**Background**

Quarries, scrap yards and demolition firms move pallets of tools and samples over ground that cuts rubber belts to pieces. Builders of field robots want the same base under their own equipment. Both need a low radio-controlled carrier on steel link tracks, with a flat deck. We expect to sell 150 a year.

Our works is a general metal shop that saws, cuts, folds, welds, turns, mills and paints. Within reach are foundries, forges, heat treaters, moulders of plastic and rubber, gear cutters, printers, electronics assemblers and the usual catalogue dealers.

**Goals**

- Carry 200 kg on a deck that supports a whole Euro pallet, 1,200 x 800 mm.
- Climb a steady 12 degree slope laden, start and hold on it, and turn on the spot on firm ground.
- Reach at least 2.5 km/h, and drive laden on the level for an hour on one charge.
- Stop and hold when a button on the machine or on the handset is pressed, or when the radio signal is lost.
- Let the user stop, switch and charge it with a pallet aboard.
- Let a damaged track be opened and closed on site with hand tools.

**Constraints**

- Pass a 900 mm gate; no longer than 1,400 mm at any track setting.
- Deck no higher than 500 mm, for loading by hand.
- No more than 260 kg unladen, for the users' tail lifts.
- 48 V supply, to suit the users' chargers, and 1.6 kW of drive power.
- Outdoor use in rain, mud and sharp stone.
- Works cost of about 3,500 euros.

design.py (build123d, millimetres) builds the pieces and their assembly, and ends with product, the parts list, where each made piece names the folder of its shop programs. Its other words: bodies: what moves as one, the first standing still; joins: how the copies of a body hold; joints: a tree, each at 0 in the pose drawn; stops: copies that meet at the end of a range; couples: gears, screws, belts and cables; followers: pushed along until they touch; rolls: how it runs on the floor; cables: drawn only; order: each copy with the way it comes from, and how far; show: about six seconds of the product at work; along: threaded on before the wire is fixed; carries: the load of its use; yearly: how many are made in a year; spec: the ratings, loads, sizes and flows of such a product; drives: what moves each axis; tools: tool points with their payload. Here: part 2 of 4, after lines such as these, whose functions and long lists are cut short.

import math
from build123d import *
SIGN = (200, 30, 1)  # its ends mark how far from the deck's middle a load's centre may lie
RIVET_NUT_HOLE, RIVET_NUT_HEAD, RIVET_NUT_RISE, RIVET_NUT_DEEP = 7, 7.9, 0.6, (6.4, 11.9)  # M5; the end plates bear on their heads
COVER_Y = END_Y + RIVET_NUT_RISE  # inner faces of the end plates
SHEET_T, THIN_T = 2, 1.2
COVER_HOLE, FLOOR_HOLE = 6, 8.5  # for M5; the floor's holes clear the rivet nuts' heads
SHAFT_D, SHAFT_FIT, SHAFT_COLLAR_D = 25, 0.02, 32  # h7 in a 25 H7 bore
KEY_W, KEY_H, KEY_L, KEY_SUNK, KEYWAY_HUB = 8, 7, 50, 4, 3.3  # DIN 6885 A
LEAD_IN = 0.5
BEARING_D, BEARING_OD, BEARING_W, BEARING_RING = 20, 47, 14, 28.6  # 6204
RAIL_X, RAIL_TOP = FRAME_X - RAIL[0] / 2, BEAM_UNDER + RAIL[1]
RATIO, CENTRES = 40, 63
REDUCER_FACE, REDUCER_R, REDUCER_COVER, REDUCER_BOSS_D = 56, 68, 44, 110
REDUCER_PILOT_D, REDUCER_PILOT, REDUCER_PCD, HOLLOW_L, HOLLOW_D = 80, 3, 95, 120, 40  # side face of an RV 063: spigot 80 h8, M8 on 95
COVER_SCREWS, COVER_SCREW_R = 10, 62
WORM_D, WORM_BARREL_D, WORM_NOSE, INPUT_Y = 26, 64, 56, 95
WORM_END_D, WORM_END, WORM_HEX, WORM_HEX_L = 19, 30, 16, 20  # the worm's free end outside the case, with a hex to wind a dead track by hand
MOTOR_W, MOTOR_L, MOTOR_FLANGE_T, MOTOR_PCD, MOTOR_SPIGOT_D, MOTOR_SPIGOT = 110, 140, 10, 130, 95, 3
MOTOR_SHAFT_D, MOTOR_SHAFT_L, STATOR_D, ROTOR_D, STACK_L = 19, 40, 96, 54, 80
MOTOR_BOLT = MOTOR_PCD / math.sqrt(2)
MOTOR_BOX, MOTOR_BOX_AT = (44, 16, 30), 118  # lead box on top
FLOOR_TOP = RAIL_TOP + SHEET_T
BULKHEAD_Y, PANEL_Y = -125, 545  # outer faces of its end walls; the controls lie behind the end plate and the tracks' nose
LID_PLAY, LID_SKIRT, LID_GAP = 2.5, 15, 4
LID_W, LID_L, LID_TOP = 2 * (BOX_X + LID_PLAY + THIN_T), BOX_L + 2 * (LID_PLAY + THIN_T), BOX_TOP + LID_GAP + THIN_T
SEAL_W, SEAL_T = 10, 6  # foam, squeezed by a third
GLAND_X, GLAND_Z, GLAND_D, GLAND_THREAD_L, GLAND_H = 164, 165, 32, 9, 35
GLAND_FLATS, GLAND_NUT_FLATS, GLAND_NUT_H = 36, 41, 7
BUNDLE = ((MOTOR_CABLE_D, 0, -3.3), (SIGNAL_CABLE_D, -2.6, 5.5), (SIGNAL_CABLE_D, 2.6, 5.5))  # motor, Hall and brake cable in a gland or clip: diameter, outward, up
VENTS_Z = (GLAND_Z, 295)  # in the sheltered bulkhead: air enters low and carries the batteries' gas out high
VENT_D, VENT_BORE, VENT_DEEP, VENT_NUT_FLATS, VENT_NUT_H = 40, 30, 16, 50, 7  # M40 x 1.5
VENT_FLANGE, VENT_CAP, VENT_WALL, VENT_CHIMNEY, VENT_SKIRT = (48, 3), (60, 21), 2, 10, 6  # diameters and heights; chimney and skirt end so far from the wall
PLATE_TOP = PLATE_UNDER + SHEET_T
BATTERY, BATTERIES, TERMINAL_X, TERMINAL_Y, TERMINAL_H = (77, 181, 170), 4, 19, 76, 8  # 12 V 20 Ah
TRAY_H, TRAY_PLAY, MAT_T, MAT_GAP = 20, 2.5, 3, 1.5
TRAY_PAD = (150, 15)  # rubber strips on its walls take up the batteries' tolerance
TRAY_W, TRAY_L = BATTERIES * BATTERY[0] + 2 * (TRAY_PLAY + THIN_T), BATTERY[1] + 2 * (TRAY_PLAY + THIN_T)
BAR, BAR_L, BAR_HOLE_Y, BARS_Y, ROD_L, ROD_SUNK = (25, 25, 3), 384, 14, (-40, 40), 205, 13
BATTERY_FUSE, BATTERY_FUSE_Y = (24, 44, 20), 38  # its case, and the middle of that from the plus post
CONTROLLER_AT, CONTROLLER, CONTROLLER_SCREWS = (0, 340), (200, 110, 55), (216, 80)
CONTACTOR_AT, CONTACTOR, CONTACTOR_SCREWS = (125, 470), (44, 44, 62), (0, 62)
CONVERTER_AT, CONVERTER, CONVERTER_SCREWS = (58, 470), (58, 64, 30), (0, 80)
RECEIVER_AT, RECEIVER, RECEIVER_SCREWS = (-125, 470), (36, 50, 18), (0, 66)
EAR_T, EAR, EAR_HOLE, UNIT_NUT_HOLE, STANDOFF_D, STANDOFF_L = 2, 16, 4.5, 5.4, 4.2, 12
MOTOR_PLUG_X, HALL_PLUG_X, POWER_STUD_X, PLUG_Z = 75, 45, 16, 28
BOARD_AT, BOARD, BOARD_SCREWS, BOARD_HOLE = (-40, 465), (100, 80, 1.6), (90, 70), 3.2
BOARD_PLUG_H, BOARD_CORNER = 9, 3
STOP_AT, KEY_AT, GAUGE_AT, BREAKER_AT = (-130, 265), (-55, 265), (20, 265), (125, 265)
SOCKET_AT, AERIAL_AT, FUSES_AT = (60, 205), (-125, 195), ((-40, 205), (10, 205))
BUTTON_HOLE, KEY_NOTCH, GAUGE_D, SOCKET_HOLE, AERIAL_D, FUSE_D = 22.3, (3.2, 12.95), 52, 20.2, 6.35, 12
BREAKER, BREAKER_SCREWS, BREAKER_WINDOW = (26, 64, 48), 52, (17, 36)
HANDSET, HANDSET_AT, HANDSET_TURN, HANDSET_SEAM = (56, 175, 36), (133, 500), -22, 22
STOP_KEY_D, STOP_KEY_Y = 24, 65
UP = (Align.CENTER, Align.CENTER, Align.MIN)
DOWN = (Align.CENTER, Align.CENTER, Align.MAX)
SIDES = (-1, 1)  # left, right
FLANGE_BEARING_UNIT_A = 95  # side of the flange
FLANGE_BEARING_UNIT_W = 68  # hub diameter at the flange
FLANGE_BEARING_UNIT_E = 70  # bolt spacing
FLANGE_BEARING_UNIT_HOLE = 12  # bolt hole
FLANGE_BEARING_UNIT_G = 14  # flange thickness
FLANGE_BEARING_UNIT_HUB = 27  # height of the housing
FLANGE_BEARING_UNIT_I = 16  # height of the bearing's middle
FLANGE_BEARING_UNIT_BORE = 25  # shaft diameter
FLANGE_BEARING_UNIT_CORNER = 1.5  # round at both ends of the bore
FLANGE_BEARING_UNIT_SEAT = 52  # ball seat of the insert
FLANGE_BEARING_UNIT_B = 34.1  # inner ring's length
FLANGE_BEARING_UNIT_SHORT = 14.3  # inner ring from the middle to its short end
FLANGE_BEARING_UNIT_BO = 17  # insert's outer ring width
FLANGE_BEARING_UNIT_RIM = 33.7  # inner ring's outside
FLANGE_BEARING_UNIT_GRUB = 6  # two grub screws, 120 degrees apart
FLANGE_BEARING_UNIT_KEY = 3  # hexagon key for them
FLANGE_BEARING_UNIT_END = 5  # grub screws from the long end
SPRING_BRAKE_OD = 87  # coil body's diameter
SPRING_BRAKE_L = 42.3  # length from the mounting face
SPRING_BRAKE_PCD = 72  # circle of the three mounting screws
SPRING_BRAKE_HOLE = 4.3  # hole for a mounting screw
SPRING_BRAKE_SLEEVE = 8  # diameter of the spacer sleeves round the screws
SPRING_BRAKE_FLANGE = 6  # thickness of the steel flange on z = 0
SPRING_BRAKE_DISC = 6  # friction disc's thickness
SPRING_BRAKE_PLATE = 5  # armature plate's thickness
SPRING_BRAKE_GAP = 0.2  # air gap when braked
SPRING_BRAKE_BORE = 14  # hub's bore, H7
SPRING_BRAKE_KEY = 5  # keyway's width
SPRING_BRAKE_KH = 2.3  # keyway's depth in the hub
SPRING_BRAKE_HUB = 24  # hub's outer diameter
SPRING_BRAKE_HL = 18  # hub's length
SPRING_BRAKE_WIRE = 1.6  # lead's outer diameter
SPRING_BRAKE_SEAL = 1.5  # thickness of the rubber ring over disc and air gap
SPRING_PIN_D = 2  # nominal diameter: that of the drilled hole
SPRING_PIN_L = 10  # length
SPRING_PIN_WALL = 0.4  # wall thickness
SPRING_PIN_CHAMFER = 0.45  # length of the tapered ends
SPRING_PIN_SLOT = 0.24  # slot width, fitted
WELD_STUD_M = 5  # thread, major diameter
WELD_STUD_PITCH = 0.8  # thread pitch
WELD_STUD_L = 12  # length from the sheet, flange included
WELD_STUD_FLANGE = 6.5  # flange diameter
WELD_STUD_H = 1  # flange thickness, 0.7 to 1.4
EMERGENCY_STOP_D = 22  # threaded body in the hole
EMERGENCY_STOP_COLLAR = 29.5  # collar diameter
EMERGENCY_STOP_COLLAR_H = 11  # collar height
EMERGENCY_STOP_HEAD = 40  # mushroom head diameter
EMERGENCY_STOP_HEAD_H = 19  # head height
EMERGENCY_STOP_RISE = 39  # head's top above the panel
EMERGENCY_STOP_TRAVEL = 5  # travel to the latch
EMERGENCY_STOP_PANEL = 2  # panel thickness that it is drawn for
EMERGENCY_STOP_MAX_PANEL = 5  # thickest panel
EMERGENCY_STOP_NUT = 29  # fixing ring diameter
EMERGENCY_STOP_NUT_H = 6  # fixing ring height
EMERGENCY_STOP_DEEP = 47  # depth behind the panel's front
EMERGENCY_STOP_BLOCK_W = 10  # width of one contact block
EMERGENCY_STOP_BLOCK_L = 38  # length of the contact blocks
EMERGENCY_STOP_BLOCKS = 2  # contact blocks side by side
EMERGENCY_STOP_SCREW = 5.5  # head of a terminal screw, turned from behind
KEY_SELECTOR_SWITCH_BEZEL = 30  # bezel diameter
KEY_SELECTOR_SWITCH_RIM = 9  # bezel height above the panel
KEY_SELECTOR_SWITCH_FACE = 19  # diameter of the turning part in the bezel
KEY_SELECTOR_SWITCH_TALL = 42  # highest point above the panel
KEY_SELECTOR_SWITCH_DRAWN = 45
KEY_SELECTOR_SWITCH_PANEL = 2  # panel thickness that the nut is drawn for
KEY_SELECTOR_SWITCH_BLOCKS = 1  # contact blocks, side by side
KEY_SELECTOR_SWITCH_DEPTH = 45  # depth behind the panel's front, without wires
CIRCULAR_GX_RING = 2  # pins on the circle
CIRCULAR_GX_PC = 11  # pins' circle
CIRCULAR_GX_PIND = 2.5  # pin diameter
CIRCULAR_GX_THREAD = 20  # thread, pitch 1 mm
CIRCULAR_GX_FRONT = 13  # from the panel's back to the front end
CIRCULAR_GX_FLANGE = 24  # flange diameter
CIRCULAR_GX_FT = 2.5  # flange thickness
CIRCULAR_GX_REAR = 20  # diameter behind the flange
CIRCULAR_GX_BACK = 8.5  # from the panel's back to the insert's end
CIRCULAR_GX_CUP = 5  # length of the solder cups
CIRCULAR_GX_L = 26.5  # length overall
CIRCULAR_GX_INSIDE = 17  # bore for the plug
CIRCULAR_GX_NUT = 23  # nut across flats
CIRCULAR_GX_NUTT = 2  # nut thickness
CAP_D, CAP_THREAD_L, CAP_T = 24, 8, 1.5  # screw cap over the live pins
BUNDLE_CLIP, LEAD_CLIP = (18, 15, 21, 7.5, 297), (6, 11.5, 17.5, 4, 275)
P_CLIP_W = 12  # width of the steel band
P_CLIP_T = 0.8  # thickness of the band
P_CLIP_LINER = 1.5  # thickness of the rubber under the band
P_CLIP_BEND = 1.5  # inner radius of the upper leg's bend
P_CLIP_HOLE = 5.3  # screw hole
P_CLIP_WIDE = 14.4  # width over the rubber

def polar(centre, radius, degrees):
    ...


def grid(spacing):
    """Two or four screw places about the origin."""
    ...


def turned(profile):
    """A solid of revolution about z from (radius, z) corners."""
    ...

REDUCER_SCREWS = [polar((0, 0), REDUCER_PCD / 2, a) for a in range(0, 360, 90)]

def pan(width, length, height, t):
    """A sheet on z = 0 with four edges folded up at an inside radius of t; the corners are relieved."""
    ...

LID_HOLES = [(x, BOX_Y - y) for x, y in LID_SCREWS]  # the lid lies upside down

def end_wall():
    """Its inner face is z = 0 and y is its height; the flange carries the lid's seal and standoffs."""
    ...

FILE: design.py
def make_bulkhead():
    with BuildPart() as bulkhead:
        add(end_wall())
        with BuildSketch():
            with Locations(*[(s * GLAND_X, GLAND_Z) for s in SIDES]):
                Circle(GLAND_D / 2 + 0.15)
            with Locations(*[(0, z) for z in VENTS_Z]):
                Circle(VENT_D / 2 + 0.15)
        extrude(amount=SHEET_T, mode=Mode.SUBTRACT)
    return bulkhead.part


def make_control_panel():
    """Seen from outside, so that its x runs against the product's."""
    with BuildPart() as panel:
        add(end_wall())
        with BuildSketch() as holes:
            for places, d in (((STOP_AT, KEY_AT), BUTTON_HOLE), ((GAUGE_AT,), GAUGE_D + 0.3), ((SOCKET_AT,), SOCKET_HOLE), ((AERIAL_AT,), AERIAL_D + 0.25), (FUSES_AT, FUSE_D + 0.3)):
                with Locations(*[(-x, z) for x, z in places]):
                    Circle(d / 2)
            with Locations((-KEY_AT[0], KEY_AT[1])):
                Rectangle(*KEY_NOTCH, align=(Align.CENTER, Align.MIN))
            with Locations((-BREAKER_AT[0], BREAKER_AT[1])):
                RectangleRounded(*BREAKER_WINDOW, 1)
                with GridLocations(0, BREAKER_SCREWS, 1, 2):
                    Circle(EAR_HOLE / 2)
        extrude(holes.sketch, amount=SHEET_T, mode=Mode.SUBTRACT)
    return panel.part


def make_box_lid():
    with BuildPart() as lid:
        add(pan(LID_W, LID_L, LID_SKIRT, THIN_T))
        with Locations(*LID_HOLES):
            Cylinder(COVER_HOLE / 2, THIN_T, align=UP, mode=Mode.SUBTRACT)
    return lid.part


def make_lid_seal():
    """Foam tape, stuck inside the lid and drawn unsqueezed: it meets the sides' edges and the end walls' flanges."""
    width, inner_l = LID_W - 4 * THIN_T, PANEL_Y - BULKHEAD_Y + 2 * SHEET_T
    with BuildPart() as seal:
        with BuildSketch():
            with Locations((0, (PANEL_Y + BULKHEAD_Y) / 2)):
                Rectangle(width, inner_l + 2 * SEAL_W)
                Rectangle(width - 2 * SEAL_W, inner_l, mode=Mode.SUBTRACT)
        extrude(amount=-SEAL_T)
    return seal.part


def make_battery_tray():
    return pan(TRAY_W, TRAY_L, TRAY_H, THIN_T)


def make_battery_mat():
    with BuildPart() as mat:
        with BuildSketch():
            RectangleRounded(TRAY_W - 2 * (THIN_T + MAT_GAP), TRAY_L - 2 * (THIN_T + MAT_GAP), 4)
        extrude(amount=MAT_T)
    return mat.part


def make_battery_pad():
    with BuildPart() as pad:
        with BuildSketch():
            RectangleRounded(*TRAY_PAD, 2)
        extrude(amount=MAT_T)
    return pad.part


def make_clamp_bar():
    """Angle along x, its heel on the axis."""
    w, h, wall = BAR
    with BuildPart() as bar:
        with BuildSketch(Plane.YZ):
            Polygon((0, 0), (w, 0), (w, wall), (wall, wall), (wall, h), (0, h), align=None)
        extrude(amount=BAR_L / 2, both=True)
        with Locations(*[(s * RAIL_X, BAR_HOLE_Y) for s in SIDES]):
            Hole(COVER_HOLE / 2)
    return bar.part


def make_interface_board():
    with BuildPart() as board:
        with BuildSketch():
            RectangleRounded(*BOARD[:2], BOARD_CORNER)
            with Locations(*grid(BOARD_SCREWS)):
                Circle(BOARD_HOLE / 2, mode=Mode.SUBTRACT)
        extrude(amount=BOARD[2])
    return board.part


# Bought: worm reducer. Output along z, y up, the motor at +x.

WORM_AXIS = Location((0, CENTRES, 0), (0, 90, 0))
OUTPUT_BEARING, OUTPUT_BEARING_AT = (HOLLOW_D, 68, 15), 26  # 6008
WORM_BEARINGS = (((20, 47, 14), -50), ((30, 55, 13), 55))  # 6204 and 6006, and where each begins
REDUCER_THREADS = [{"male": False, "d": 8, "pitch": 1.25, "from": [*at, s * REDUCER_FACE], "to": [*at, s * (REDUCER_FACE - 14)]} for s in SIDES for at in REDUCER_SCREWS]
REDUCER_THREADS += [{"male": False, "d": 8, "pitch": 1.25, "from": [INPUT_Y, CENTRES + y, z], "to": [INPUT_Y - 12, CENTRES + y, z]} for y, z in grid((MOTOR_BOLT, MOTOR_BOLT))]


def make_reducer_case():
    wheel_room = CENTRES - WORM_D / 2 + 5
    with BuildPart() as case:
        Cylinder(REDUCER_R - 2, 2 * REDUCER_COVER)
        with Locations(*[(0, 0, s * (REDUCER_COVER - 8)) for s in SIDES]):  # the covers' joint flanges
            Cylinder(REDUCER_R, 16)
        with Locations(*[(0, 0, z) for z in (-18, -6, 6, 18)]):  # cooling ribs
            Cylinder(REDUCER_R, 4)
        Cylinder(REDUCER_BOSS_D / 2 + 2, 2 * REDUCER_COVER + 6)
        Cylinder(REDUCER_BOSS_D / 2, 2 * REDUCER_FACE)
        Cylinder(REDUCER_PILOT_D / 2, 2 * (REDUCER_FACE + REDUCER_PILOT))
        chamfer(case.edges().group_by(Axis.Z)[0] + case.edges().group_by(Axis.Z)[-1], 1)
        with PolarLocations(COVER_SCREW_R, COVER_SCREWS, 90):
            Cylinder(4, 2 * REDUCER_COVER + 8)
        with Locations(WORM_AXIS):
            add(turned([(0, -WORM_NOSE), (WORM_BARREL_D / 2 - 3, -WORM_NOSE), (WORM_BARREL_D / 2, 3 - WORM_NOSE), (WORM_BARREL_D / 2, INPUT_Y - 25), (MOTOR_SPIGOT_D / 2, INPUT_Y - 12), (0, INPUT_Y - 12)]))
        with BuildSketch(Plane(WORM_AXIS).offset(INPUT_Y)):  # motor flange
            RectangleRounded(MOTOR_W, MOTOR_W, 8)
            with GridLocations(MOTOR_BOLT, MOTOR_BOLT, 2, 2):
                Circle(4, mode=Mode.SUBTRACT)
        extrude(amount=-12)
        with Locations(Location((0, CENTRES + WORM_BARREL_D / 2, 0), (-90, 0, 0))):  # breather
            Cylinder(8, 16)
        Cylinder(wheel_room, 2 * OUTPUT_BEARING_AT, mode=Mode.SUBTRACT)
        Cylinder(OUTPUT_BEARING[1] / 2, 2 * (OUTPUT_BEARING_AT + OUTPUT_BEARING[2]), mode=Mode.SUBTRACT)
        Cylinder(HOLLOW_D / 2 + 0.1, HOLLOW_L, mode=Mode.SUBTRACT)  # lip seals
        (tail, tail_at), (head, head_at) = WORM_BEARINGS
        with Locations(WORM_AXIS):
            add(turned([(0, -WORM_NOSE), (WORM_END_D / 2 + 0.1, -WORM_NOSE), (WORM_END_D / 2 + 0.1, tail_at), (tail[1] / 2, tail_at), (tail[1] / 2, head_at), (head[1] / 2, head_at), (head[1] / 2, head_at + head[2]), (head[0] / 2 + 0.1, head_at + head[2]), (head[0] / 2 + 0.1, INPUT_Y - MOTOR_SPIGOT - 1), (MOTOR_SPIGOT_D / 2, INPUT_Y - MOTOR_SPIGOT - 1), (MOTOR_SPIGOT_D / 2, INPUT_Y), (0, INPUT_Y)]), mode=Mode.SUBTRACT)
        with Locations(*[(0, 0, s * REDUCER_FACE) for s in SIDES]):
            with PolarLocations(REDUCER_PCD / 2, 4):
                Cylinder(4, 28, mode=Mode.SUBTRACT)
    return case.part


def make_reducer_bearings():
    with BuildPart() as rings:
        seats = [(Pos(0, 0, s * (OUTPUT_BEARING_AT + OUTPUT_BEARING[2] / 2)), OUTPUT_BEARING) for s in SIDES]
        for place, (bore, outside, width) in seats + [(WORM_AXIS * Pos(0, 0, at + size[2] / 2), size) for size, at in WORM_BEARINGS]:
            with Locations(place):
                Cylinder(outside / 2, width)
                Cylinder(bore / 2 + 0.03, width, mode=Mode.SUBTRACT)
    return rings.part


def make_reducer_wheel():
    """Bronze wheel of 40 teeth on the hollow output shaft, drawn to its pitch circle."""
    with BuildPart() as wheel:
        Cylinder(CENTRES - WORM_D / 2 - 0.2, 24)
        Cylinder(HOLLOW_D / 2 + 4, 2 * OUTPUT_BEARING_AT - 0.2)
        Cylinder(HOLLOW_D / 2, HOLLOW_L)
        Cylinder(SHAFT_D / 2, HOLLOW_L, mode=Mode.SUBTRACT)
        ends = wheel.edges().group_by(Axis.Z)
        chamfer(ends[0] + ends[-1], LEAD_IN)
        Box(KEY_W, SHAFT_D / 2 + KEYWAY_HUB, HOLLOW_L, align=(Align.CENTER, Align.MIN, Align.CENTER), mode=Mode.SUBTRACT)
    return wheel.part


def make_reducer_worm():
    """Along z, drawn to its pitch circle, with the keyed socket for the motor's shaft."""
    (tail, tail_at), (head, head_at) = WORM_BEARINGS
    shoulder, end = tail_at + tail[2] + 0.1, INPUT_Y - MOTOR_SPIGOT - 2
    with BuildPart() as worm:
        add(turned([(0, tail_at + 1), (tail[0] / 2, tail_at + 1), (tail[0] / 2, shoulder), (WORM_D / 2, shoulder), (WORM_D / 2, head_at - 8), (head[0] / 2 + 3, head_at - 8), (head[0] / 2 + 3, head_at - 0.1), (head[0] / 2, head_at - 0.1), (head[0] / 2, end), (0, end)]))
        with Locations((0, 0, tail_at + 1)):  # free end
            Cylinder(WORM_END_D / 2, tail_at + 1 + WORM_NOSE + WORM_END - WORM_HEX_L, align=DOWN)
        with BuildSketch(Plane.XY.offset(-WORM_NOSE - WORM_END)):
            RegularPolygon(WORM_HEX / 2, 6, major_radius=False)
        extrude(amount=WORM_HEX_L)
        with Locations((0, 0, INPUT_Y)):
            Cylinder(MOTOR_SHAFT_D / 2, MOTOR_SHAFT_L + 2, align=DOWN, mode=Mode.SUBTRACT)
            Box(6, MOTOR_SHAFT_D / 2 + 2.8, MOTOR_SHAFT_L, align=(Align.CENTER, Align.MIN, Align.MAX), mode=Mode.SUBTRACT)
    return worm.part


# Bought: motor. The flange's face is z = 0, the shaft points to -z, y is up.

STACK_Z = (MOTOR_L - STACK_L) / 2 - 5
SHIELD_T = 14
BRAKE_LEADS = (24.7, SPRING_BRAKE_OD / 2 + 14.75)  # where they end: from the motor's back and from its axis
BRAKE_SCREWS = [polar((0, 0), SPRING_BRAKE_PCD / 2, a) for a in (270, 30, 150)]


def make_motor_housing():
    with BuildPart() as housing:
        with BuildSketch():
            RectangleRounded(MOTOR_W, MOTOR_W, 8)
            with GridLocations(MOTOR_BOLT, MOTOR_BOLT, 2, 2):
                Circle(4.5, mode=Mode.SUBTRACT)
        extrude(amount=MOTOR_FLANGE_T)
        Cylinder(MOTOR_SPIGOT_D / 2 - 0.02, MOTOR_SPIGOT, align=DOWN)
        with BuildSketch(Plane.XY.offset(MOTOR_FLANGE_T)):  # finned extrusion
            Rectangle(MOTOR_W, MOTOR_W)
            with GridLocations(MOTOR_W, MOTOR_W, 2, 2):
                RectangleRounded(36, 36, 8, mode=Mode.SUBTRACT)
            with PolarLocations(MOTOR_W / 2, 4):
                with GridLocations(0, 10, 1, 6):
                    Rectangle(8, 5, mode=Mode.SUBTRACT)
        extrude(amount=MOTOR_L - MOTOR_FLANGE_T)
        with Locations((0, MOTOR_W / 2 - 4 + (MOTOR_BOX[1] + 4) / 2, MOTOR_BOX_AT)):
            Box(MOTOR_BOX[0], MOTOR_BOX[1] + 4, MOTOR_BOX[2])
        with Locations((0, 0, MOTOR_L / 2)):
            Cylinder(STATOR_D / 2, MOTOR_L - 2 * SHIELD_T, mode=Mode.SUBTRACT)
            Cylinder(10.03, 2 * MOTOR_L, mode=Mode.SUBTRACT)  # bearings in both end shields
        with Locations(*[(x, y, MOTOR_L) for x, y in BRAKE_SCREWS]):
            Cylinder(2, 11, align=DOWN, mode=Mode.SUBTRACT)  # M4
    return housing.part


def make_motor_stator():
    """Slotted stack, end windings and the ring board of the three Hall sensors."""
    with BuildPart() as stator:
        with Locations((0, 0, STACK_Z)):
            Cylinder(STATOR_D / 2, STACK_L, align=UP)
        with Locations((0, 0, STACK_Z + STACK_L / 2)):
            with PolarLocations(ROTOR_D / 2 + 10, 12):
                Box(14, 13, STACK_L + 18)
        with Locations((0, 0, STACK_Z + STACK_L + 9)):
            Cylinder(STATOR_D / 2 - 4, 1.6, align=UP)
        Cylinder(ROTOR_D / 2 + 0.5, MOTOR_L, align=UP, mode=Mode.SUBTRACT)
    return stator.part


def make_motor_rotor():
    front, rear, tail = SHIELD_T + 0.1, MOTOR_L - SHIELD_T - 0.1, MOTOR_L + SPRING_BRAKE_FLANGE + SPRING_BRAKE_HL
    with BuildPart() as rotor:
        add(turned([
            (0, -MOTOR_SHAFT_L), (MOTOR_SHAFT_D / 2 - 1, -MOTOR_SHAFT_L), (MOTOR_SHAFT_D / 2 - 0.01, 1 - MOTOR_SHAFT_L), (MOTOR_SHAFT_D / 2 - 0.01, -MOTOR_SPIGOT), (10, -MOTOR_SPIGOT),
            (10, front), (13, front), (13, STACK_Z), (ROTOR_D / 2, STACK_Z), (ROTOR_D / 2, STACK_Z + STACK_L), (13, STACK_Z + STACK_L), (13, rear), (10, rear),
            (10, MOTOR_L + SPRING_BRAKE_FLANGE), (SPRING_BRAKE_BORE / 2 - 0.01, MOTOR_L + SPRING_BRAKE_FLANGE), (SPRING_BRAKE_BORE / 2 - 0.01, tail), (0, tail),
        ]))
        with Locations((0, 0, -MOTOR_SHAFT_L / 2)):
            Box(6, MOTOR_SHAFT_D / 2 + 2.5, 28, align=(Align.CENTER, Align.MIN, Align.CENTER))  # keys
        with Locations((0, 0, tail - SPRING_BRAKE_HL / 2)):
            Box(SPRING_BRAKE_KEY, SPRING_BRAKE_BORE / 2 + 2, 14, align=(Align.CENTER, Align.MAX, Align.CENTER))
    return rotor.part


# Bought: electrics


def make_battery():
    with BuildPart() as battery:
        Box(BATTERY[0] - 1, BATTERY[1] - 1, BATTERY[2], align=UP)
        with Locations((0, 0, BATTERY[2])):
            Box(*BATTERY[:2], 18, align=DOWN)  # lid
        fillet(battery.edges().filter_by(Axis.Z), 3)
        with Locations(*[(s * TERMINAL_X, TERMINAL_Y, BATTERY[2]) for s in SIDES]):
            Cylinder(6, TERMINAL_H, align=UP)
            Cylinder(2.5, TERMINAL_H, align=UP, mode=Mode.SUBTRACT)  # M5
    return battery.part


def make_battery_fuse():
    """Its lug lies on the post, at z = 0; both fuses and their terminals are under the cover."""
    with BuildPart() as fuse:
        with Locations((0, BATTERY_FUSE_Y, 4)):
            Box(*BATTERY_FUSE)
        fillet(fuse.edges().filter_by(Axis.Z), 3)
        with BuildSketch():
            SlotCenterPoint((0, BATTERY_FUSE_Y / 2), (0, 0), 14)
            Circle(2.65, mode=Mode.SUBTRACT)
        extrude(amount=EAR_T)
    return fuse.part


def eared_case(size, screws):
    """A unit's case on z = 0, on a base plate with two or four screw holes."""
    with BuildPart() as case:
        Box(*size, align=UP)
        fillet(case.edges().filter_by(Axis.Z), 4)
        with BuildSketch():
            RectangleRounded(max(size[0], screws[0] + EAR), max(size[1], screws[1] + EAR), 4)
            with Locations(*grid(screws)):
                Circle(EAR_HOLE / 2, mode=Mode.SUBTRACT)
        extrude(amount=EAR_T)
    return case.part


def make_motor_controller():
    w, l, h = CONTROLLER
    with BuildPart() as controller:
        add(eared_case(CONTROLLER, CONTROLLER_SCREWS))
        with Locations((0, 12, h)):  # fins
            with GridLocations(10, 0, 18, 1):
                Box(6, l - 40, 16, mode=Mode.SUBTRACT)
        for x, size in ((MOTOR_PLUG_X, (30, 16, 16)), (HALL_PLUG_X, (18, 16, 10))):  # keyed sockets with their plugs
            with Locations(*[(s * x, -l / 2, PLUG_Z) for s in SIDES]):
                Box(*size)
        with Locations(*[(s * POWER_STUD_X, 14 - l / 2, h) for s in SIDES]):
            Cylinder(6, TERMINAL_H, align=UP)
        with Locations(*[(s * MOTOR_PLUG_X, 14 - l / 2, h) for s in SIDES]):
            Box(16, 8, TERMINAL_H, align=UP)  # serial link and key input
    return controller.part


def make_contactor():
    with BuildPart() as contactor:
        add(eared_case(CONTACTOR, CONTACTOR_SCREWS))
        with Locations(*[(0, s * 12, CONTACTOR[2]) for s in SIDES]):
            Cylinder(5, TERMINAL_H, align=UP)
        with Locations((0, 0, CONTACTOR[2])):
            Box(30, 2, 10, align=UP)  # barrier
        with Locations((-CONTACTOR[0] / 2, -10, 48)):
            Box(8, 12, 8)  # coil plug
    return contactor.part


def make_converter():
    with BuildPart() as converter:
        add(eared_case(CONVERTER, CONVERTER_SCREWS))
        with Locations((0, 0, CONVERTER[2])):
            with GridLocations(8, 0, 6, 1):
                Box(5, CONVERTER[1] - 32, 12, mode=Mode.SUBTRACT)
            with GridLocations(0, CONVERTER[1] - 16, 1, 2):
                Box(30, 10, TERMINAL_H, align=UP)  # 24 V and 48 V terminals
    return converter.part


def make_receiver():
    with BuildPart() as receiver:
        add(eared_case(RECEIVER, RECEIVER_SCREWS))
        with Locations((0, -14, RECEIVER[2]), (0, 0, RECEIVER[2])):
            Box(16, 6, TERMINAL_H, align=UP)  # pulses and stop relay
        with Locations((0, 14, RECEIVER[2])):
            Cylinder(AERIAL_D / 2, TERMINAL_H, align=UP)
    return receiver.part


def make_breaker():
    """Behind the panel, whose back is z = 0."""
    with BuildPart() as breaker:
        Box(*BREAKER, align=DOWN)
        Box(BREAKER_WINDOW[0] - 1, BREAKER_WINDOW[1] - 1, 4, align=UP)
        with Locations(Location((0, 2, 2), (-25, 0, 0))):
            Box(11, 6, 16, align=UP)
        with GridLocations(0, BREAKER_SCREWS, 1, 2):
            Cylinder(2, 8, align=DOWN, mode=Mode.SUBTRACT)  # M4
        with Locations(*[(0, s * 20, -BREAKER[2]) for s in SIDES]):
            Cylinder(5, TERMINAL_H, align=DOWN)
    return breaker.part


def panel_part(d, depth, bezel, rise):
    """A threaded barrel behind z = 0, with a bezel in front."""
    with BuildPart() as part:
        Cylinder(bezel / 2, rise, align=UP)
        chamfer(part.edges().group_by(Axis.Z)[-1], 1)
        Cylinder(d / 2, depth, align=DOWN)
    return part.part


GAUGE_DEEP, FUSE_DEEP, AERIAL_DEEP = 40, 32, 12


def make_gauge():
    with BuildPart() as gauge:
        add(panel_part(GAUGE_D, GAUGE_DEEP, GAUGE_D + 6, 5))
        with Locations((0, 0, 5)):
            Box(36, 14, 1, align=DOWN, mode=Mode.SUBTRACT)  # display
    return gauge.part


def make_gauge_nut():
    return nut(GAUGE_D, GAUGE_D + 8, 6)


def make_fuse_holder():
    return panel_part(FUSE_D, FUSE_DEEP, FUSE_D + 4, 12)


def make_fuse_holder_nut():
    return nut(FUSE_D, FUSE_D + 3, 3)


def make_aerial():
    return panel_part(AERIAL_D, AERIAL_DEEP, 10, 45)


def make_aerial_nut():
    return nut(AERIAL_D, 8, 2)


def make_vent():
    """Outside z = 0. Air passes under the cap's skirt and over the chimney; splashes don't."""
    (flange_d, flange_h), (cap_d, cap_h), bore, t = VENT_FLANGE, VENT_CAP, VENT_BORE / 2, VENT_WALL
    with BuildPart() as vent:
        add(turned([(bore, -VENT_DEEP), (VENT_D / 2, -VENT_DEEP), (VENT_D / 2, 0), (flange_d / 2, 0), (flange_d / 2, flange_h), (bore + t, flange_h), (bore + t, VENT_CHIMNEY), (bore, VENT_CHIMNEY)]))
        with Locations((0, 0, flange_h)):  # ribs that carry the cap
            with PolarLocations(bore + 1.5 * t, 4):
                Box(2 * t, t, cap_h - flange_h - t, align=UP)
        add(turned([(0, cap_h - t), (cap_d / 2 - t, cap_h - t), (cap_d / 2 - t, VENT_SKIRT), (cap_d / 2, VENT_SKIRT), (cap_d / 2, cap_h), (0, cap_h)]))
        fillet(vent.edges().group_by(Axis.Z)[-1], t)
    return vent.part


def make_vent_nut():
    return nut(VENT_D, VENT_NUT_FLATS, VENT_NUT_H)


def make_cable_gland():
    """Body, dome nut and three-hole seal as one, outside z = 0."""
    dome = GLAND_FLATS / 2 - 1
    with BuildPart() as gland:
        add(turned([(0, -GLAND_THREAD_L), (GLAND_D / 2, -GLAND_THREAD_L), (GLAND_D / 2, 0), (dome, 0), (dome, GLAND_H), (0, GLAND_H)]))
        fillet(gland.edges().group_by(Axis.Z)[-1], 5)
        for z, height in ((0, 8), (10, 12)):
            with BuildSketch(Plane.XY.offset(z)):
                RegularPolygon(GLAND_FLATS / 2, 6, major_radius=False)
            extrude(amount=height)
        for d, x, y in BUNDLE:
            with Locations((x, y)):
                Cylinder(d / 2, 2 * GLAND_H, mode=Mode.SUBTRACT)
    return gland.part


def make_cable_gland_nut():
    return nut(GLAND_D, GLAND_NUT_FLATS, GLAND_NUT_H)


def make_handset_case():
    w, l, _ = HANDSET
    with BuildPart() as case:
        Box(w, l, HANDSET_SEAM, align=UP)
        fillet(case.edges().filter_by(Axis.Z), 9)
        chamfer(case.edges().group_by(Axis.Z)[0], 3)
        with Locations((0, -l / 2, HANDSET_SEAM / 2)):
            Box(24, 10, 10)  # lanyard eye
    return case.part


def make_handset_front():
    w, l, h = HANDSET
    with BuildPart() as front:
        with Locations((0, 0, HANDSET_SEAM)):
            Box(w, l, h - HANDSET_SEAM, align=UP)
        fillet(front.edges().filter_by(Axis.Z), 9)
        fillet(front.edges().group_by(Axis.Z)[-1], 4)
        with Locations((0, -12, h)):
            Box(w - 18, l - 60, 2, align=DOWN, mode=Mode.SUBTRACT)
    return front.part


def make_handset_keys():
    w, l, h = HANDSET
    with BuildPart() as keys:
        with Locations((0, -12, h - 2)):
            Box(w - 18, l - 60, 1, align=UP)
            with GridLocations(18, 27, 2, 4):
                Cylinder(6.5, 4, align=UP)
    return keys.part


def make_handset_stop_key():
    with BuildPart() as key:
        with Locations((0, STOP_KEY_Y, HANDSET[2])):
            Cylinder(STOP_KEY_D / 2, 4, align=UP)
        fillet(key.edges().group_by(Axis.Z)[-1], 3)
    return key.part


# Bought: standard parts


def hex_bolt(d, length, flats, head):
    with BuildPart() as bolt:
        add(turned([(0, 0), (flats / 2, 0), (0.58 * flats, 0.15 * head), (0.58 * flats, 0.85 * head), (flats / 2, head), (0, head)]))
        with BuildSketch():
            RegularPolygon(flats / 2, 6, major_radius=False)
        extrude(amount=head, mode=Mode.INTERSECT)
        add(turned([(0, 0), (d / 2, 0), (d / 2, 0.6 - length), (d / 2 - 0.6, -length), (0, -length)]))
    return bolt.part


def socket_screw(d, length, head, key):
    """head: (radius, z) corners from the shank to the top."""
    with BuildPart() as screw:
        add(turned([(0, -length), (0.4 * d, -length), (d / 2, 0.1 * d - length), *head, (0, head[-1][1])]))
        with BuildSketch(Plane.XY.offset(head[-1][1])):
            RegularPolygon(key / 2, 6, major_radius=False)
        extrude(amount=-0.6 * key, mode=Mode.SUBTRACT)
    return screw.part


def cap_screw(d, length, across, key):
    return socket_screw(d, length, [(d / 2, 0), (across / 2, 0), (across / 2, 0.9 * d), (0.45 * across, d)], key)


def button_screw(d, length, key):
    return socket_screw(d, length, [(d / 2, 0), (0.95 * d, 0), (0.95 * d, 0.08 * d), (0.86 * d, 0.22 * d), (0.65 * d, 0.42 * d), (0.38 * d, 0.55 * d)], key)


def nut(d, flats, height):
    with BuildPart() as part:
        with BuildSketch():
            RegularPolygon(flats / 2, 6, major_radius=False)
            Circle(d / 2, mode=Mode.SUBTRACT)
        extrude(amount=height)
    return part.part


def make_rod_lock_nut():
    with BuildPart() as part:
        add(nut(5, 8, 4.7))
        add(turned([(2.5, 4.7), (3.75, 4.7), (3.2, 6.2), (2.5, 6.2)]))  # nylon insert
    return part.part


def make_bearing_bolt():
    """DIN 6921 M10 x 25."""
    with BuildPart() as bolt:
        add(hex_bolt(10, 25, 15, 9.2))
        add(turned([(0, 0), (11.15, 0), (11.15, 1.5), (7.5, 3), (0, 3)]))
    return bolt.part


def ring(bore, outside, height):
    return turned([(bore / 2, 0), (outside / 2, 0), (outside / 2, height), (bore / 2, height)])


def make_bearing_outer_ring():
    seal, land = BEARING_RING / 2 + 0.05, BEARING_OD / 2 - 3.5
    return turned([(seal, 0.3), (land, 0.3), (land, 0), (BEARING_OD / 2 - 0.5, 0), (BEARING_OD / 2, 0.5), (BEARING_OD / 2, BEARING_W - 0.5), (BEARING_OD / 2 - 0.5, BEARING_W), (land, BEARING_W), (land, BEARING_W - 0.3), (seal, BEARING_W - 0.3)])


def make_bearing_inner_ring():
    bore = BEARING_D / 2
    return turned([(bore, 0.5), (bore + 0.5, 0), (BEARING_RING / 2, 0), (BEARING_RING / 2, BEARING_W), (bore + 0.5, BEARING_W), (bore, BEARING_W - 0.5)])


def clinch_nut(d, shank, body):
    return turned([(d / 2, -0.9), (shank / 2, -0.9), (shank / 2, 0), (body / 2, 0), (body / 2, 2), (d / 2, 2)])


def make_weld_stud_stud():
    up = (Align.CENTER, Align.CENTER, Align.MIN)
    with BuildPart() as stud:
        Cylinder(WELD_STUD_FLANGE / 2, WELD_STUD_H, align=up)
        chamfer(stud.edges().group_by(Axis.Z)[-1], 0.25 * WELD_STUD_H)
        Cylinder(WELD_STUD_M / 2 - 0.33 * WELD_STUD_PITCH, 2, align=up)  # plain neck, where the rolled thread runs out
        with Locations((0, 0, 2)):
            Cylinder(WELD_STUD_M / 2, WELD_STUD_L - 2, align=up)  # the thread, at its major diameter
        chamfer(stud.edges().group_by(Axis.Z)[-1], 0.6 * WELD_STUD_PITCH)
    return stud.part


def make_rivet_nut():
    """As set: the body fills its hole."""
    (neck, end), body, head = RIVET_NUT_DEEP, RIVET_NUT_HOLE / 2, RIVET_NUT_HEAD / 2
    return turned([(2.5, -end), (body - 0.4, -end), (body, 0.4 - end), (body, 0), (head, 0), (head, RIVET_NUT_RISE), (2.8, RIVET_NUT_RISE), (2.8, -neck), (2.5, -neck)])


def make_tie_rod():
    return turned([(0, 0), (2.5, 0), (2.5, 0.6 - ROD_L), (1.9, -ROD_L), (0, -ROD_L)])


def make_spring_pin_pin():
    with BuildPart() as pin:
        with Locations((0, 0, -SPRING_PIN_L / 2)):
            Cylinder(SPRING_PIN_D / 2, SPRING_PIN_L)
            chamfer(pin.edges().filter_by(GeomType.CIRCLE), SPRING_PIN_CHAMFER, 0.5 * SPRING_PIN_WALL)
            Cylinder(SPRING_PIN_D / 2 - SPRING_PIN_WALL, SPRING_PIN_L, mode=Mode.SUBTRACT)
        with Locations((0, -SPRING_PIN_D / 2, -SPRING_PIN_L / 2)):
            Box(SPRING_PIN_SLOT, SPRING_PIN_D, SPRING_PIN_L, mode=Mode.SUBTRACT)
    return pin.part


def make_key():
    with BuildPart() as key:
        with BuildSketch():
            SlotOverall(KEY_L, KEY_W)
        extrude(amount=KEY_H)
        chamfer(key.faces().sort_by(Axis.Z)[0].edges() + key.faces().sort_by(Axis.Z)[-1].edges(), 0.3)
    return key.part

def make_load_sign():
    with BuildPart() as sign:
        with BuildSketch():
            RectangleRounded(*SIGN[:2], 2)
        extrude(amount=SIGN[2])
    return sign.part


# Bought: catalogue units


def make_flange_bearing_unit_housing():
    with BuildPart() as housing:
        with BuildSketch():
            RectangleRounded(FLANGE_BEARING_UNIT_A, FLANGE_BEARING_UNIT_A, (FLANGE_BEARING_UNIT_A - FLANGE_BEARING_UNIT_E) / 2)
        extrude(amount=FLANGE_BEARING_UNIT_G)
        fillet(housing.edges().group_by(Axis.Z)[-1], 1.5)
        with Locations((0, 0, FLANGE_BEARING_UNIT_G)):
            Cone(FLANGE_BEARING_UNIT_W / 2 - 0.5, 0.46 * FLANGE_BEARING_UNIT_W, FLANGE_BEARING_UNIT_HUB - FLANGE_BEARING_UNIT_G, align=(Align.CENTER, Align.CENTER, Align.MIN))
        with Locations(Pos(0, 0, (FLANGE_BEARING_UNIT_G + FLANGE_BEARING_UNIT_HUB) / 2 + 1) * Rot(0, 0, -90) * Rot(0, 90, 0)):  # the grease nipple
            Cylinder(3.5, FLANGE_BEARING_UNIT_W / 2 + 4, align=(Align.CENTER, Align.CENTER, Align.MIN))
            Cylinder(2.2, FLANGE_BEARING_UNIT_W / 2 + 8, align=(Align.CENTER, Align.CENTER, Align.MIN))
        with Locations((0, 0, FLANGE_BEARING_UNIT_I)):
            Sphere(FLANGE_BEARING_UNIT_SEAT / 2 + 0.05, mode=Mode.SUBTRACT)  # the insert swivels in this seat
        with Locations((0, 0, FLANGE_BEARING_UNIT_I / 2)):
            Box(FLANGE_BEARING_UNIT_SEAT + 0.1, FLANGE_BEARING_UNIT_BO + 0.6, FLANGE_BEARING_UNIT_I, mode=Mode.SUBTRACT)  # the insert goes in here, turned on edge
        Cylinder(0.42 * FLANGE_BEARING_UNIT_A, 0.7 * FLANGE_BEARING_UNIT_G, mode=Mode.SUBTRACT)  # the back is hollow
        with GridLocations(FLANGE_BEARING_UNIT_E, FLANGE_BEARING_UNIT_E, 2, 2):
            Cylinder(FLANGE_BEARING_UNIT_HOLE / 2, 3 * FLANGE_BEARING_UNIT_G, mode=Mode.SUBTRACT)
    return housing.part


def make_flange_bearing_unit_outer_ring():
    with BuildPart() as ring:
        Sphere(FLANGE_BEARING_UNIT_SEAT / 2)
        Cylinder(FLANGE_BEARING_UNIT_SEAT, FLANGE_BEARING_UNIT_BO, mode=Mode.INTERSECT)
        Cylinder(FLANGE_BEARING_UNIT_RIM / 2 + 0.05, FLANGE_BEARING_UNIT_BO, mode=Mode.SUBTRACT)
        with Locations((0, 0, -FLANGE_BEARING_UNIT_BO / 2), (0, 0, FLANGE_BEARING_UNIT_BO / 2)):
            Cylinder(0.2 * FLANGE_BEARING_UNIT_RIM + 0.3 * FLANGE_BEARING_UNIT_SEAT, 2.4, mode=Mode.SUBTRACT)  # the seals lie a little deep
    return Pos(0, 0, FLANGE_BEARING_UNIT_I) * ring.part


def make_flange_bearing_unit_inner_ring():
    with BuildPart() as ring:
        Cylinder(FLANGE_BEARING_UNIT_RIM / 2, FLANGE_BEARING_UNIT_B, align=(Align.CENTER, Align.CENTER, Align.MIN))
        chamfer(ring.edges().filter_by(GeomType.CIRCLE), 0.6)
        Cylinder(FLANGE_BEARING_UNIT_BORE / 2, 3 * FLANGE_BEARING_UNIT_B, mode=Mode.SUBTRACT)
        fillet(ring.edges().filter_by(GeomType.CIRCLE).group_by(SortBy.RADIUS)[0], FLANGE_BEARING_UNIT_CORNER)
        for turn in (-100, 20):
            side = Pos(0, 0, FLANGE_BEARING_UNIT_B - FLANGE_BEARING_UNIT_END) * Rot(0, 0, turn) * Pos(FLANGE_BEARING_UNIT_RIM / 2, 0, 0) * Rot(0, 90, 0)
            with Locations(side):
                Cylinder(FLANGE_BEARING_UNIT_GRUB / 2, 1.6, mode=Mode.SUBTRACT)  # a grub screw, just under the surface
            with BuildSketch(Plane(side)):
                RegularPolygon(FLANGE_BEARING_UNIT_KEY / math.sqrt(3), 6)
            extrude(amount=-3, mode=Mode.SUBTRACT)
    return Pos(0, 0, FLANGE_BEARING_UNIT_I - FLANGE_BEARING_UNIT_SHORT) * ring.part


def spring_brake_helper(d, low, high):
    """Upright round bars where the three screws pass."""
    with BuildPart() as bars:
        with Locations(*[(SPRING_BRAKE_PCD / 2 * math.cos(math.radians(a)), SPRING_BRAKE_PCD / 2 * math.sin(math.radians(a)), (low + high) / 2) for a in (90, 210, 330)]):
            Cylinder(d / 2, high - low)
    return bars.part


def make_spring_brake_body():
    low = SPRING_BRAKE_FLANGE + SPRING_BRAKE_DISC + SPRING_BRAKE_PLATE + SPRING_BRAKE_GAP
    with BuildPart() as body:
        with Locations((0, 0, (low + SPRING_BRAKE_L) / 2)):
            Cylinder(SPRING_BRAKE_OD / 2, SPRING_BRAKE_L - low)
        chamfer(body.edges().group_by(Axis.Z)[-1], 0.01 * SPRING_BRAKE_OD)
        with Locations((0, 0, SPRING_BRAKE_L)):
            Cylinder(SPRING_BRAKE_PCD * 0.36, 1.6, mode=Mode.SUBTRACT)  # shallow recess on the back
        add(spring_brake_helper(SPRING_BRAKE_SLEEVE, 0, low + 1))
        with Locations((0, 0, SPRING_BRAKE_FLANGE / 2)):
            Cylinder(SPRING_BRAKE_OD / 2, SPRING_BRAKE_FLANGE)
        with Locations((0, 0, SPRING_BRAKE_L / 2)):
            Cylinder(SPRING_BRAKE_HUB / 2 + 0.5, SPRING_BRAKE_L, mode=Mode.SUBTRACT)
        add(spring_brake_helper(SPRING_BRAKE_HOLE, 0, SPRING_BRAKE_L), mode=Mode.SUBTRACT)
        with Locations((0, -SPRING_BRAKE_OD / 2, low + 0.3 * (SPRING_BRAKE_L - low))):
            Box(2 * SPRING_BRAKE_WIRE + 1, 6, SPRING_BRAKE_WIRE + 1, mode=Mode.SUBTRACT)  # where the leads come out
    return body.part


def make_spring_brake_plate():
    low = SPRING_BRAKE_FLANGE + SPRING_BRAKE_DISC
    with BuildPart() as plate:
        with Locations((0, 0, low + SPRING_BRAKE_PLATE / 2)):
            Cylinder(SPRING_BRAKE_OD / 2 - 0.5, SPRING_BRAKE_PLATE)
            Cylinder(SPRING_BRAKE_HUB / 2 + 0.5, SPRING_BRAKE_PLATE, mode=Mode.SUBTRACT)
        add(spring_brake_helper(SPRING_BRAKE_SLEEVE + 0.4, low, low + SPRING_BRAKE_PLATE), mode=Mode.SUBTRACT)  # it slides on the sleeves
    return plate.part


def make_spring_brake_rotor():
    with BuildPart() as rotor:
        with Locations((0, 0, SPRING_BRAKE_FLANGE + SPRING_BRAKE_DISC / 2)):
            Cylinder((SPRING_BRAKE_PCD - SPRING_BRAKE_SLEEVE) / 2 - 1, SPRING_BRAKE_DISC)
        with Locations((0, 0, SPRING_BRAKE_FLANGE + SPRING_BRAKE_HL / 2)):
            Cylinder(SPRING_BRAKE_HUB / 2, SPRING_BRAKE_HL)
            Cylinder(SPRING_BRAKE_BORE / 2, SPRING_BRAKE_HL, mode=Mode.SUBTRACT)
            Box(SPRING_BRAKE_KEY, SPRING_BRAKE_BORE / 2 + SPRING_BRAKE_KH, SPRING_BRAKE_HL, align=(Align.CENTER, Align.MIN, Align.CENTER), mode=Mode.SUBTRACT)
    return rotor.part


def make_spring_brake_seal():
    with BuildPart() as seal:
        with Locations((0, 0, SPRING_BRAKE_FLANGE / 2)):
            add(ring(SPRING_BRAKE_OD, SPRING_BRAKE_OD + 2 * SPRING_BRAKE_SEAL, SPRING_BRAKE_FLANGE + SPRING_BRAKE_DISC + SPRING_BRAKE_PLATE + 1))
    return seal.part


def make_spring_brake_cap():
    with BuildPart() as cap:
        with Locations((0, 0, SPRING_BRAKE_L)):
            Cylinder(SPRING_BRAKE_PCD * 0.36, 1.6)  # in the recess on the back
            Cylinder(SPRING_BRAKE_HUB / 2 + 0.5, 6, align=DOWN)
    return cap.part


def make_spring_brake_leads():
    low = SPRING_BRAKE_FLANGE + SPRING_BRAKE_DISC + SPRING_BRAKE_PLATE + SPRING_BRAKE_GAP
    with BuildPart() as leads:  # the first 15 mm of about 300
        with Locations(*[Location((x, -SPRING_BRAKE_OD / 2 - 6, low + 0.3 * (SPRING_BRAKE_L - low)), (90, 0, 0)) for x in (-0.55 * SPRING_BRAKE_WIRE, 0.55 * SPRING_BRAKE_WIRE)]):
            Cylinder(SPRING_BRAKE_WIRE / 2, 17.5)
    return leads.part


def make_emergency_stop_body():
    with BuildPart() as body:
        Cylinder(EMERGENCY_STOP_COLLAR / 2, EMERGENCY_STOP_COLLAR_H, align=(Align.CENTER, Align.CENTER, Align.MIN))
        fillet(body.edges().group_by(Axis.Z)[-1], 1.2)
        Cylinder(EMERGENCY_STOP_D / 2, EMERGENCY_STOP_MAX_PANEL + EMERGENCY_STOP_NUT_H + 2, rotation=(180, 0, 0), align=(Align.CENTER, Align.CENTER, Align.MIN))
        with Locations((0, 0, EMERGENCY_STOP_COLLAR_H)):
            Cylinder(0.41 * EMERGENCY_STOP_D + 0.15, 2 * EMERGENCY_STOP_TRAVEL + 2, mode=Mode.SUBTRACT)  # the head's stem slides here
    return body.part


def make_emergency_stop_head():
    with BuildPart() as head:
        with Locations((0, 0, EMERGENCY_STOP_RISE - EMERGENCY_STOP_HEAD_H / 2)):
            Cylinder(EMERGENCY_STOP_HEAD / 2, EMERGENCY_STOP_HEAD_H)
        fillet(head.edges().group_by(Axis.Z)[-1], 0.5 * EMERGENCY_STOP_HEAD_H)
        fillet(head.edges().group_by(Axis.Z)[0], 1.5)
        with Locations((0, 0, EMERGENCY_STOP_COLLAR_H - 0.8)):
            Cylinder(0.41 * EMERGENCY_STOP_D, EMERGENCY_STOP_RISE - EMERGENCY_STOP_COLLAR_H - 2, align=(Align.CENTER, Align.CENTER, Align.MIN))
    return head.part


def make_emergency_stop_nut():
    with BuildPart() as nut:
        with Locations((0, 0, -EMERGENCY_STOP_PANEL - EMERGENCY_STOP_NUT_H / 2)):
            Cylinder(EMERGENCY_STOP_NUT / 2, EMERGENCY_STOP_NUT_H)
            with PolarLocations(EMERGENCY_STOP_NUT / 2, 12):
                Cylinder(0.05 * EMERGENCY_STOP_NUT, EMERGENCY_STOP_NUT_H, mode=Mode.SUBTRACT)
            Cylinder(EMERGENCY_STOP_D / 2, EMERGENCY_STOP_NUT_H, mode=Mode.SUBTRACT)
    return nut.part


def make_emergency_stop_contacts():
    top = -EMERGENCY_STOP_MAX_PANEL - EMERGENCY_STOP_NUT_H - 2
    with BuildPart() as contacts:
        with Locations((0, 0, top - 3)):
            Box(EMERGENCY_STOP_COLLAR, EMERGENCY_STOP_COLLAR, 6)  # coupling on the body's end
        fillet(contacts.edges().filter_by(Axis.Z), 2)
        with Locations((0, 0, (top - 6 - EMERGENCY_STOP_DEEP) / 2)):
            with GridLocations(EMERGENCY_STOP_BLOCK_W, 0, EMERGENCY_STOP_BLOCKS, 1):
                Box(EMERGENCY_STOP_BLOCK_W - 0.3, EMERGENCY_STOP_BLOCK_L, EMERGENCY_STOP_DEEP + top - 6)
        with GridLocations(EMERGENCY_STOP_BLOCK_W, EMERGENCY_STOP_BLOCK_L, EMERGENCY_STOP_BLOCKS, 2):
            with Locations((0, 0, 8 - EMERGENCY_STOP_DEEP)):
                Box(4.5, 12, 4.5, mode=Mode.SUBTRACT)  # the wire goes in at the block's end
        with GridLocations(EMERGENCY_STOP_BLOCK_W, EMERGENCY_STOP_BLOCK_L - 10, EMERGENCY_STOP_BLOCKS, 2):
            with Locations((0, 0, -EMERGENCY_STOP_DEEP)):
                Cylinder(EMERGENCY_STOP_SCREW / 2 + 0.5, 6, mode=Mode.SUBTRACT)
            with Locations((0, 0, 2.2 - EMERGENCY_STOP_DEEP)):
                Cylinder(EMERGENCY_STOP_SCREW / 2, 2.4)  # terminal screw, sunk
            with Locations((0, 0, 1 - EMERGENCY_STOP_DEEP)):
                Box(EMERGENCY_STOP_SCREW, 1, 1.6, mode=Mode.SUBTRACT)
    return contacts.part


def make_key_selector_switch_head():
    with BuildPart() as head:
        with Locations((0, 0, KEY_SELECTOR_SWITCH_RIM / 2)):
            Cylinder(KEY_SELECTOR_SWITCH_BEZEL / 2, KEY_SELECTOR_SWITCH_RIM)
        chamfer(head.edges().group_by(Axis.Z)[-1], 1.5)
        with Locations((0, 0, -8)):
            Cylinder(11, 16)  # M22 barrel through the panel
        with Locations((0, 11.5, -0.4 * KEY_SELECTOR_SWITCH_PANEL)):
            Box(3, 2.4, 0.8 * KEY_SELECTOR_SWITCH_PANEL)  # lug that sits in the hole's notch
        with Locations((0, 0, KEY_SELECTOR_SWITCH_RIM / 2 + 1)):
            Cylinder(KEY_SELECTOR_SWITCH_FACE / 2 + 0.15, KEY_SELECTOR_SWITCH_RIM - 2, mode=Mode.SUBTRACT)  # pocket for the turning part
        with Locations((0, 0, -9)):
            Cylinder(8, 14, mode=Mode.SUBTRACT)
        with Locations((0, 0, -14.5)):
            Box(24, 3, 3, mode=Mode.SUBTRACT)  # notches that clock the contact carrier
    return head.part


def make_key_selector_switch_nut():
    with BuildPart() as nut:
        with Locations((0, 0, -KEY_SELECTOR_SWITCH_PANEL - 2.5)):
            Cylinder(14.3, 5)
            Cylinder(11, 5, mode=Mode.SUBTRACT)
            with PolarLocations(14.6, 12):
                Cylinder(1.2, 5, mode=Mode.SUBTRACT)  # grips for the ring spanner
    return nut.part


def make_key_selector_switch_lock():
    with BuildPart() as lock:
        with Locations((0, 0, KEY_SELECTOR_SWITCH_RIM / 2 + 1.75)):
            Cylinder(KEY_SELECTOR_SWITCH_FACE / 2, KEY_SELECTOR_SWITCH_RIM - 0.5)
        chamfer(lock.edges().group_by(Axis.Z)[-1], 0.6)
        with Locations((0, 0, (KEY_SELECTOR_SWITCH_RIM + KEY_SELECTOR_SWITCH_TALL) / 2 - 6)):
            Box(2, 8, KEY_SELECTOR_SWITCH_TALL - KEY_SELECTOR_SWITCH_RIM - 12)  # the key's blade
        with BuildSketch(Plane.YZ):
            with Locations((0, KEY_SELECTOR_SWITCH_TALL - 10)):
                RectangleRounded(24, 20, 7)
            with Locations((0, KEY_SELECTOR_SWITCH_TALL - 5)):
                Circle(2.5, mode=Mode.SUBTRACT)  # for a key ring
        extrude(amount=1, both=True)
    return lock.part.rotate(Axis.Z, KEY_SELECTOR_SWITCH_DRAWN)


def make_key_selector_switch_contacts():
    deep = KEY_SELECTOR_SWITCH_DEPTH - 20
    with BuildPart() as block:
        with Locations((0, 0, -16)):
            Box(30, 34, 8)  # carrier, clamped on the barrel
        with Locations((0, 0, -14)):
            Cylinder(11.05, 4, mode=Mode.SUBTRACT)
        with Locations((0, 0, -14.5)):
            Box(24, 3, 3)
        with Locations((0, 0, -20 - deep / 2)):
            with GridLocations(20, 1, KEY_SELECTOR_SWITCH_BLOCKS, 1):
                Box(9.8, 40, deep)
        with Locations((0, 0, -KEY_SELECTOR_SWITCH_DEPTH)):
            with GridLocations(20, 30, KEY_SELECTOR_SWITCH_BLOCKS, 2):
                Cylinder(3.3, 8, mode=Mode.SUBTRACT)
        with Locations((0, 0, -KEY_SELECTOR_SWITCH_DEPTH + 3)):
            with GridLocations(20, 30, KEY_SELECTOR_SWITCH_BLOCKS, 2):
                Cylinder(2.9, 2)  # terminal screws
                with Locations((0, 0, -1)):
                    Box(5, 0.8, 1.2, mode=Mode.SUBTRACT)
        with Locations((0, 0, -KEY_SELECTOR_SWITCH_DEPTH + 8)):
            with GridLocations(20, 40, KEY_SELECTOR_SWITCH_BLOCKS, 2):
                Box(5, 8, 4, mode=Mode.SUBTRACT)  # wire entries
    return block.part


def make_circular_gx_shell():
    with BuildPart() as shell:
        with BuildSketch(Plane.XY.offset(-CIRCULAR_GX_BACK)):
            Circle(CIRCULAR_GX_REAR / 2)
        extrude(amount=CIRCULAR_GX_BACK)
        with BuildSketch(Plane.XY.offset(-CIRCULAR_GX_FT)):
            Circle(CIRCULAR_GX_FLANGE / 2)
        extrude(amount=CIRCULAR_GX_FT)
        with BuildSketch():
            Circle(CIRCULAR_GX_THREAD / 2)
        extrude(amount=CIRCULAR_GX_FRONT)
        chamfer(shell.faces().sort_by(Axis.Z)[-1].edges(), 0.4)
        Cylinder(CIRCULAR_GX_INSIDE / 2, 3 * CIRCULAR_GX_L, mode=Mode.SUBTRACT)
        with Locations((0, CIRCULAR_GX_INSIDE / 2, 0)):  # the slot for the plug's key
            Box(2.2, 1.2, CIRCULAR_GX_FRONT + 1, align=(Align.CENTER, Align.CENTER, Align.MIN), mode=Mode.SUBTRACT)
    return shell.part


def make_circular_gx_insert():
    with BuildPart() as insert:
        with Locations((0, 0, -CIRCULAR_GX_BACK)):
            Cylinder(CIRCULAR_GX_INSIDE / 2, CIRCULAR_GX_BACK + 1, align=(Align.CENTER, Align.CENTER, Align.MIN))
        with PolarLocations(CIRCULAR_GX_PC / 2, CIRCULAR_GX_RING, start_angle=90 + 180 / CIRCULAR_GX_RING):
            Cylinder(CIRCULAR_GX_PIND / 2, 3 * CIRCULAR_GX_L, mode=Mode.SUBTRACT)
    return insert.part


def make_circular_gx_pins():
    with BuildPart() as pins:
        with BuildSketch(Plane.XY.offset(-CIRCULAR_GX_BACK - CIRCULAR_GX_CUP)) as ends:
            with PolarLocations(CIRCULAR_GX_PC / 2, CIRCULAR_GX_RING, start_angle=90 + 180 / CIRCULAR_GX_RING):
                Circle(CIRCULAR_GX_PIND / 2)
        extrude(amount=CIRCULAR_GX_L - 2)
        chamfer(pins.faces().group_by(Axis.Z)[-1].edges(), 0.2 * CIRCULAR_GX_PIND)
        with BuildSketch(Plane.XY.offset(-CIRCULAR_GX_BACK - CIRCULAR_GX_CUP)):  # hollow ends for the solder
            with PolarLocations(CIRCULAR_GX_PC / 2, CIRCULAR_GX_RING, start_angle=90 + 180 / CIRCULAR_GX_RING):
                Circle(0.32 * CIRCULAR_GX_PIND)
        extrude(amount=CIRCULAR_GX_CUP - 0.5, mode=Mode.SUBTRACT)
    return pins.part


def make_circular_gx_nut():
    with BuildPart() as nut:
        with BuildSketch(Plane.XY.offset(2)):
            RegularPolygon(CIRCULAR_GX_NUT / 2, 6, major_radius=False)
            Circle(CIRCULAR_GX_THREAD / 2 + 0.04, mode=Mode.SUBTRACT)
        extrude(amount=CIRCULAR_GX_NUTT)
    return nut.part


def make_charging_socket_cap():
    bore, outside, end = CIRCULAR_GX_THREAD / 2, CAP_D / 2, CIRCULAR_GX_FRONT
    with BuildPart() as cap:
        add(turned([(bore, end - CAP_THREAD_L), (outside, end - CAP_THREAD_L), (outside, end + CAP_T - 1), (outside - 1, end + CAP_T), (0, end + CAP_T), (0, end), (bore, end)]))
        with PolarLocations(outside + 0.4, 16):
            Cylinder(1, 2 * end, align=UP, mode=Mode.SUBTRACT)  # grips
    return cap.part


def p_clip_band(size):
    d, screw, end = size[:3]
    r, b = d / 2 + P_CLIP_LINER + P_CLIP_T / 2, P_CLIP_BEND + P_CLIP_T / 2  # to the middle of the band: the loop, the upper leg's bend
    zl, zu = r + P_CLIP_T / 2, 1.5 * P_CLIP_T + 0.2
    fall = math.asin((zl - zu - b) / (r + b))
    xb = (r + b) * math.cos(fall)
    deg = math.degrees(fall)
    with BuildPart() as band:
        with BuildLine(Plane.XZ) as path:
            Line((end, P_CLIP_T / 2), (0, P_CLIP_T / 2))
            CenterArc((0, zl), r, -90, -270 - deg)
            CenterArc((xb, zu + b), b, 180 - deg, 90 + deg)
            Line((xb, zu), (end, zu))
        with BuildSketch(Plane(origin=(end, 0, P_CLIP_T / 2), x_dir=(0, 1, 0), z_dir=(-1, 0, 0))):
            Rectangle(P_CLIP_W, P_CLIP_T)
        sweep(path=path.line)
        with Locations((screw, 0)):
            Cylinder(P_CLIP_HOLE / 2, 10, mode=Mode.SUBTRACT)
        fillet(band.edges().filter_by(Axis.Z).group_by(Axis.X)[-1], 0.4 * P_CLIP_W)  # the legs' rounded ends
    return band.part


def p_clip_liner(size):
    d, _, _, run, arc = size
    r = d / 2 + P_CLIP_LINER  # the band's inside
    zl = r + P_CLIP_T
    with BuildPart() as liner:
        with BuildSketch(Plane.YZ) as channel:  # a channel that grips the band's edges
            with Locations((0, (P_CLIP_T + P_CLIP_LINER - 0.8) / 2)):
                Rectangle(P_CLIP_WIDE, P_CLIP_T + P_CLIP_LINER + 0.8)
            with Locations((0, P_CLIP_T / 2)):
                Rectangle(P_CLIP_W + 0.1, P_CLIP_T + 0.1, mode=Mode.SUBTRACT)
            with Locations((0, -0.5)):
                Rectangle(P_CLIP_W - 4, 1.2, mode=Mode.SUBTRACT)
        extrude(amount=run)
        revolve(channel.sketch, axis=Axis((0, 0, zl), (0, 1, 0)), revolution_arc=arc)
        split(bisect_by=Plane.XY)  # the screw presses the lips flat on the face below
    return liner.part


def make_cable_clip():
    return p_clip_band(BUNDLE_CLIP)


def make_cable_clip_liner():
    return p_clip_liner(BUNDLE_CLIP)


def make_lead_clip():
    return p_clip_band(LEAD_CLIP)


def make_lead_clip_liner():
    return p_clip_liner(LEAD_CLIP)


# Places


def across(way, x, y, z, turn=0):
    """The piece's z along way * X and its y up; turn is about +X."""
    return Location(Plane(origin=(way * x, y, z), x_dir=(0, way, 0), z_dir=(way, 0, 0))) * Rot(0, 0, way * turn)


def upright(side, x, t, y, z, turn=0):
    """A plate of thickness t whose inner face is x from the middle; its x runs along +Y on both sides."""
    return across(1, x if side > 0 else -x - t, y, z, turn)


def facing(way, x, y, z):
    """The piece's z along way * Y and its y up."""
    return Location(Plane(origin=(x, y, z), x_dir=(-way, 0, 0), z_dir=(0, way, 0)))


def lengthwise(x, y, z):
    return Location((x, y, z), (0, 0, 90))


def on_panel(at, depth=0):
    return facing(1, at[0], PANEL_Y - depth, at[1])


def on_floor(at, rise=0):
    return Pos(*at, FLOOR_TOP + rise)


def on_plate(at, rise=0):
    return Pos(*at, PLATE_TOP + rise)


END_FACE_Y = COVER_Y + SHEET_T
CORNERS = [(s, w) for s in SIDES for w in SIDES]  # side, then end
AXLE_WASHER_T, DECK_WASHER_T, WIDE_WASHER_T, M16_NUT_H = 4, 4, 2, 14.8
